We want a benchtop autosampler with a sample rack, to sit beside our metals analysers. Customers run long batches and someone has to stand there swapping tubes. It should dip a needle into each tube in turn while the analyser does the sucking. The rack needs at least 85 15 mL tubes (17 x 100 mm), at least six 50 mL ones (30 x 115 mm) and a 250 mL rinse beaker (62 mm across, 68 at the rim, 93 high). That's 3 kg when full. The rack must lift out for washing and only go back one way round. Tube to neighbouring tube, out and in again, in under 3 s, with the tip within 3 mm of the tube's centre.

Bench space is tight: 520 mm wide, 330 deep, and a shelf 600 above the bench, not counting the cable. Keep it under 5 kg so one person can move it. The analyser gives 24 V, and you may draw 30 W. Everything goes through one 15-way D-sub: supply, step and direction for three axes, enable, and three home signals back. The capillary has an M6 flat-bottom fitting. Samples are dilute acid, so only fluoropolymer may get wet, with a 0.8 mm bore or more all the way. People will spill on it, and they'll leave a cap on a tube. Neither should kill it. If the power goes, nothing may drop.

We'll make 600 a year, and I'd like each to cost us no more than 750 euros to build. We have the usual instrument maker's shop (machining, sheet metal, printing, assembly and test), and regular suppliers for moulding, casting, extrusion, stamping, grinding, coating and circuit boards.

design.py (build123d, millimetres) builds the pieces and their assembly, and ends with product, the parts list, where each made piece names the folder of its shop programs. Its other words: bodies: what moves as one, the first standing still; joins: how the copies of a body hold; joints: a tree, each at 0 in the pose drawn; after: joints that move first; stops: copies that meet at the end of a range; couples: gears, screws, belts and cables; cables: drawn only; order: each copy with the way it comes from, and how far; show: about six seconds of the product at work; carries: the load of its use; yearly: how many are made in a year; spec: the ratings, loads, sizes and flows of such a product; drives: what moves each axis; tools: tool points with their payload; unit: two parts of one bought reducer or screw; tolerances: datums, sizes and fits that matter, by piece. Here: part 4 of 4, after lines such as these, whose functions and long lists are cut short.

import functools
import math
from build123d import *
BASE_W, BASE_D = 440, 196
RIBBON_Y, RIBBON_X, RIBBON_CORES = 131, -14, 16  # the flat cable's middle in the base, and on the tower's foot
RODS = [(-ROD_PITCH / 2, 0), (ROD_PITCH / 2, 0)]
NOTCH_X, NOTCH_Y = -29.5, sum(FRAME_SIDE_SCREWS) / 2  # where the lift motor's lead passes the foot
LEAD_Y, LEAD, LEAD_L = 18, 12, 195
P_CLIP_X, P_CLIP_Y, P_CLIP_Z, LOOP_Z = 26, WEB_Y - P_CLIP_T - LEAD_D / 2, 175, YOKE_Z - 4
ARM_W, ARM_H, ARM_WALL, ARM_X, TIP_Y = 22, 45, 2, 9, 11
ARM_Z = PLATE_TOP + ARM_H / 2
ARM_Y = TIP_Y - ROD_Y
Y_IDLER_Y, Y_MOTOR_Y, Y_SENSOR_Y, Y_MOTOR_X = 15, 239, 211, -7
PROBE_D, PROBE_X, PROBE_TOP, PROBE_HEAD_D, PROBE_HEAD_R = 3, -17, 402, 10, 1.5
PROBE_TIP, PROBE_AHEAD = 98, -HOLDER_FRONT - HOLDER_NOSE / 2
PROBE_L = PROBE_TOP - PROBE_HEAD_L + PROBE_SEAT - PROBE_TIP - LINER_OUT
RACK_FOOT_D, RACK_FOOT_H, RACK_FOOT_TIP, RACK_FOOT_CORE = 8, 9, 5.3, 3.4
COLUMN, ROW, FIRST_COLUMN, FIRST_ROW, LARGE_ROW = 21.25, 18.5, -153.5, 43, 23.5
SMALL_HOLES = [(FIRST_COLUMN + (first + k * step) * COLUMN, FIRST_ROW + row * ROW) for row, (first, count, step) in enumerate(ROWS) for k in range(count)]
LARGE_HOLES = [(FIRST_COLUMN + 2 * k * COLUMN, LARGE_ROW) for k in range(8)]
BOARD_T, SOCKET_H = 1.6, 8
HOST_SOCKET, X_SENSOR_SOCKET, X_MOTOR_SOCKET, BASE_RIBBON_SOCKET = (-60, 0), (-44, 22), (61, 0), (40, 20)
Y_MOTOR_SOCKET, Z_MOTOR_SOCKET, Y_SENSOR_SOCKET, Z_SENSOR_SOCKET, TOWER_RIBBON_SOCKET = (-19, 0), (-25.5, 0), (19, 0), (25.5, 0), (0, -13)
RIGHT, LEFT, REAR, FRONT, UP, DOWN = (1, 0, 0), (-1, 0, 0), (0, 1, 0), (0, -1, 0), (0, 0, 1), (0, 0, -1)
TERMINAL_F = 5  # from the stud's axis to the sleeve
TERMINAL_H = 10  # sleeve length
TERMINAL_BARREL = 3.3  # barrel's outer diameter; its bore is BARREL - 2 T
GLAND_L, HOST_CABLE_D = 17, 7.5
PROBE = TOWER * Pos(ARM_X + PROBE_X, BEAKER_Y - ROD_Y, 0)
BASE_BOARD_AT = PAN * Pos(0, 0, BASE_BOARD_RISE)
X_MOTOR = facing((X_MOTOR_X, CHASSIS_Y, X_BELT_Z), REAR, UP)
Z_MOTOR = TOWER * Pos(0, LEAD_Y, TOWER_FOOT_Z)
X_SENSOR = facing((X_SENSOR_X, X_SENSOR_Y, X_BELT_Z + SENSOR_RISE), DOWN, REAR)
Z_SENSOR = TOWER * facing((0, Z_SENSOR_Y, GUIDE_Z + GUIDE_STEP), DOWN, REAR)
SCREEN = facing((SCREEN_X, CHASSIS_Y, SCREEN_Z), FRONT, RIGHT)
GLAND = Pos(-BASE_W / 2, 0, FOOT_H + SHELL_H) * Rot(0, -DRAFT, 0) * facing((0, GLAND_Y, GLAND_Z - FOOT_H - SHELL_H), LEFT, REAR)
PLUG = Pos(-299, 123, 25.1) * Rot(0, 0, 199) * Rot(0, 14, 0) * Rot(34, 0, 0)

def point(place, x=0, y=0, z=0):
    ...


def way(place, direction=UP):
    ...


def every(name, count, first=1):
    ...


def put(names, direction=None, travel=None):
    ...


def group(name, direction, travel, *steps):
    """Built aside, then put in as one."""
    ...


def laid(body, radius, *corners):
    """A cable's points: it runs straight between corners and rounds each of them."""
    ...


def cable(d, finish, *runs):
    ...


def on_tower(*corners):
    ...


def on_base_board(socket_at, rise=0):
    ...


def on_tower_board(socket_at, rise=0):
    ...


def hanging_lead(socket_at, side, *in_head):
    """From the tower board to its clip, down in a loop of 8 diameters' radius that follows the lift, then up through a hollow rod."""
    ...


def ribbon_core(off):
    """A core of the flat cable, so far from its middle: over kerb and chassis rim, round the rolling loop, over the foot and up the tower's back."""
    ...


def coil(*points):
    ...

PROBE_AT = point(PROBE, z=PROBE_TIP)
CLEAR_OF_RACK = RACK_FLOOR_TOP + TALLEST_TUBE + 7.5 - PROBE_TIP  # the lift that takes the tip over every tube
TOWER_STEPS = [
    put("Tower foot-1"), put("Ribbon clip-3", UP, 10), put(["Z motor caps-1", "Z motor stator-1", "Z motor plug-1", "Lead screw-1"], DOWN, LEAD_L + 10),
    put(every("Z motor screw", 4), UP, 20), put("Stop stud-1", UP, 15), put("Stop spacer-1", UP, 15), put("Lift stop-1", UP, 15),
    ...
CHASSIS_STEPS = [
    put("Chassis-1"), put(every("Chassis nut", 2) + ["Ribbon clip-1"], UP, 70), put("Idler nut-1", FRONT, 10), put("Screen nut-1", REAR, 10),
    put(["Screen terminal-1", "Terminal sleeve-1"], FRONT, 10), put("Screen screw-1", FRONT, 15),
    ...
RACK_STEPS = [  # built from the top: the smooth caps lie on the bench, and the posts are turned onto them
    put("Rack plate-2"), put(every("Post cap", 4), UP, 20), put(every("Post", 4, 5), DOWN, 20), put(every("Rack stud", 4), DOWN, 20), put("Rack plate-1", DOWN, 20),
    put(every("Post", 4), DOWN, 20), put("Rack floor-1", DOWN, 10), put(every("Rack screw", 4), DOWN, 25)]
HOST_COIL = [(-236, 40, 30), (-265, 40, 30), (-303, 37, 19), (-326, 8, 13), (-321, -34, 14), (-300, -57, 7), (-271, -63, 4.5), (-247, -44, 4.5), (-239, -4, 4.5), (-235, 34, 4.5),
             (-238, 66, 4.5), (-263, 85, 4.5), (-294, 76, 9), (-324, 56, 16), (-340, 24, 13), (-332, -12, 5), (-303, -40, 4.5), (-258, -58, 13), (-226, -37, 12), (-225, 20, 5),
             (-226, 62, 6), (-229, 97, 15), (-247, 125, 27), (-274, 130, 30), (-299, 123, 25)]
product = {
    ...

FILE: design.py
    "tools": [{"on": "Probe liner-1", "at": PROBE_AT, "payload_kg": 0.05}],
    "carries": [{"on": ["Rack floor-1"], "newtons": 30}],

    # Rail 24 V, 2 A: from the host through the D-sub plug and the host cable, then fuse F1 and diode D1 on the base board. The host's stop button cuts this rail.
    # Rail 5 V, 0.1 A: step-down converter U4 (1 A) on the base board, for the drivers' inputs and the three home switches.
    # X motor, 1.3 A: driver U1 (2 A), by its own lead. X home switch: its own lead, then the host cable.
    # Z motor, 1.3 A: driver U2 (2 A), by the flat cable (two cores a wire), the tower board and its lead. Z home switch: lead, tower board, flat cable.
    # Y motor, 0.67 A: driver U3 (2 A), by the flat cable, the tower board and the lead in the left rod. Y home switch: the lead in the right rod.
    # Step, direction and enable come from the host, each past a suppressor and through 4k7, so that under 1 mA reaches a driver whose rail is cut.
    # There is no encoder, brake or fan. The cable's screen goes to the board's ground, and from there to the chassis.
    # The leads in the rods are threaded with their crimps bare, and get their plugs' housings afterwards.
    "cables": [
        cable(HOST_CABLE_D, "#8b8d88 rubber",
              laid("base", 3.1 * HOST_CABLE_D, on_base_board(HOST_SOCKET), on_base_board(HOST_SOCKET, 39), point(GLAND, z=-42), point(GLAND, z=GLAND_L)),
              coil(*HOST_COIL), [["base", point(PLUG), way(PLUG, RIGHT)], ["base", point(PLUG, 11), way(PLUG, RIGHT)]]),
        cable(3, "grey rubber", laid("base", 15, on_base_board(X_MOTOR_SOCKET), on_base_board(X_MOTOR_SOCKET, 24), point(X_MOTOR, 0, -50, -29.5), point(X_MOTOR, 0, -24.2, -29.5))),
        cable(2, "grey rubber", laid("base", 7, on_base_board(X_SENSOR_SOCKET), on_base_board(X_SENSOR_SOCKET, 22), point(X_SENSOR, -18, 0, 2), point(X_SENSOR, -6, 0, 2))),
        cable(1.5, "black rubber", laid("base", 5, *[point(BASE_BOARD_AT, HOST_SOCKET[0], HOST_SOCKET[1] + 7, BOARD_T + SOCKET_H + rise) for rise in (0, 10)],
                                        *[point(SCREEN, x, 0, TERMINAL_BARREL / 2) for x in (TERMINAL_F + TERMINAL_H + 20, TERMINAL_F + 1)])),
        *[ribbon_core(k - (RIBBON_CORES - 1) / 2) for k in range(RIBBON_CORES)],
        cable(3, "grey rubber", laid("tower", 9.3, on_tower_board(Z_MOTOR_SOCKET), on_tower_board(Z_MOTOR_SOCKET, 10),
                                     *on_tower((NOTCH_X, NOTCH_Y, P_CLIP_Z + 15)), *[point(Z_MOTOR, x, y, -29.5) for x, y in ((NOTCH_X, NOTCH_Y - LEAD_Y), (NOTCH_X, -35), (0, -35), (0, -24.2))])),
        cable(2, "grey rubber", laid("tower", 6.2, on_tower_board(Z_SENSOR_SOCKET), on_tower_board(Z_SENSOR_SOCKET, 10), *[point(Z_SENSOR, *c) for c in ((30, 30, 20), (30, 30, 5), (-3.5, 30, 5), (-3.5, 3.2, 5))])),
        hanging_lead(Y_MOTOR_SOCKET, -1, (RODS[0][0], 0, ARM_Z + 27), (ARM_X + Y_MOTOR_X - 28, ARM_Y + Y_MOTOR_Y, ARM_Z + 27), (ARM_X + Y_MOTOR_X - 28, ARM_Y + Y_MOTOR_Y, ARM_Z + 17)),
        hanging_lead(Y_SENSOR_SOCKET, 1, (RODS[1][0], 0, ARM_Z - 8), (17, 11, ARM_Z + 2), (17, 11, ARM_Z + 20), (17, ARM_Y + Y_SENSOR_Y + 3.2, ARM_Z + 20)),
    ],
    "order": [
        put("Shell-1"), put(every("Deck insert", 4), UP, 60), *[put([f"Foot-{n}", f"Foot washer-{n}"], DOWN, 15) for n in (1, 2)], put(every("Foot screw", 2), DOWN, 25), put("Badge-1", FRONT, 10),
        put(["Gland-1", "Gland seal-1"], way(GLAND), 20), put("Gland nut-1", way(GLAND, DOWN), 15), put(["Plug hood-1", "Plug shell-1", *every("Plug screw", 2), *every("Hood screw", 2), *every("Hood nut", 2)], UP, 40),
        *group("chassis", UP, 70, *CHASSIS_STEPS), put(every("Bearer", 2), DOWN, 10), put(every("Chassis screw", 4), DOWN, 20), put(every("Rear foot", 2), DOWN, 10),
        *group("tower", UP, 70, *TOWER_STEPS), put(every("Tower screw", 4), UP, 25),
        *group("pan", DOWN, 30, put("Service pan-1"), put(every("Pan standoff", 4), DOWN, 15),
               *group("base board", UP, 15, put("Base board-1"), put(["Host socket-1", "Motor socket-1", "Switch socket-1"], UP, 10)), put(every("Base board screw", 4), UP, 15)),
        put(every("Pan screw", 4), DOWN, 20),
        {"put": ["Deck-1"], "path": [[0, 0, 50], [0, -BASE_D - 20, 0]]}, put(every("Deck screw", 4), UP, 80), put(every("Screw cap", 4), UP, 15),
        {"group": "rack", "steps": RACK_STEPS}, {"put": ["@rack"], "path": [[0, 0, RACK_FOOT_H + 3], [0, -BASE_D, 0]]}, put("Beaker-1", UP, 80),
        # The sleeve is shrunk on over a mandrel in the liner; the liner is then trimmed to a gauge from the head's shoulder.
        *group("probe", UP, PROBE_L + 20, put("Probe head-1"), put("Probe liner-1", UP, PROBE_L + 30), put("Probe tube-1", DOWN, PROBE_L + 15), put("Tip sleeve-1", DOWN, 25)),
        put("Ball plunger-1", LEFT, 15),
    ],
    "show": [
        {"move": {"z": CLEAR_OF_RACK}, "seconds": 0.8},
        {"move": {"x": LARGE_HOLES[6][0] - PROBE_AT[0], "y": LARGE_ROW - PROBE_AT[1]}, "seconds": 1.3},
        {"move": {"z": 0}, "seconds": 0.8},
        {"move": {"z": CLEAR_OF_RACK}, "seconds": 0.8},
        {"move": {"x": SMALL_HOLES[58][0] - PROBE_AT[0], "y": SMALL_HOLES[58][1] - PROBE_AT[1]}, "seconds": 0.9},
        {"move": {"z": 0}, "seconds": 0.8},
        {"move": {"z": CLEAR_OF_RACK}, "seconds": 0.8},
        {"move": {"x": 0, "y": 0}, "seconds": 0.7},
        {"move": {"z": 0}, "seconds": 0.8},
    ],
    "spec": {"grams": 4550, "volts": 24, "watts": 30,
             "flows": [{"of": "water", "in": point(PROBE, z=PROBE_TIP + 1), "out": point(PROBE, z=PROBE_TOP - 1), "bore": 0.8}]},
}
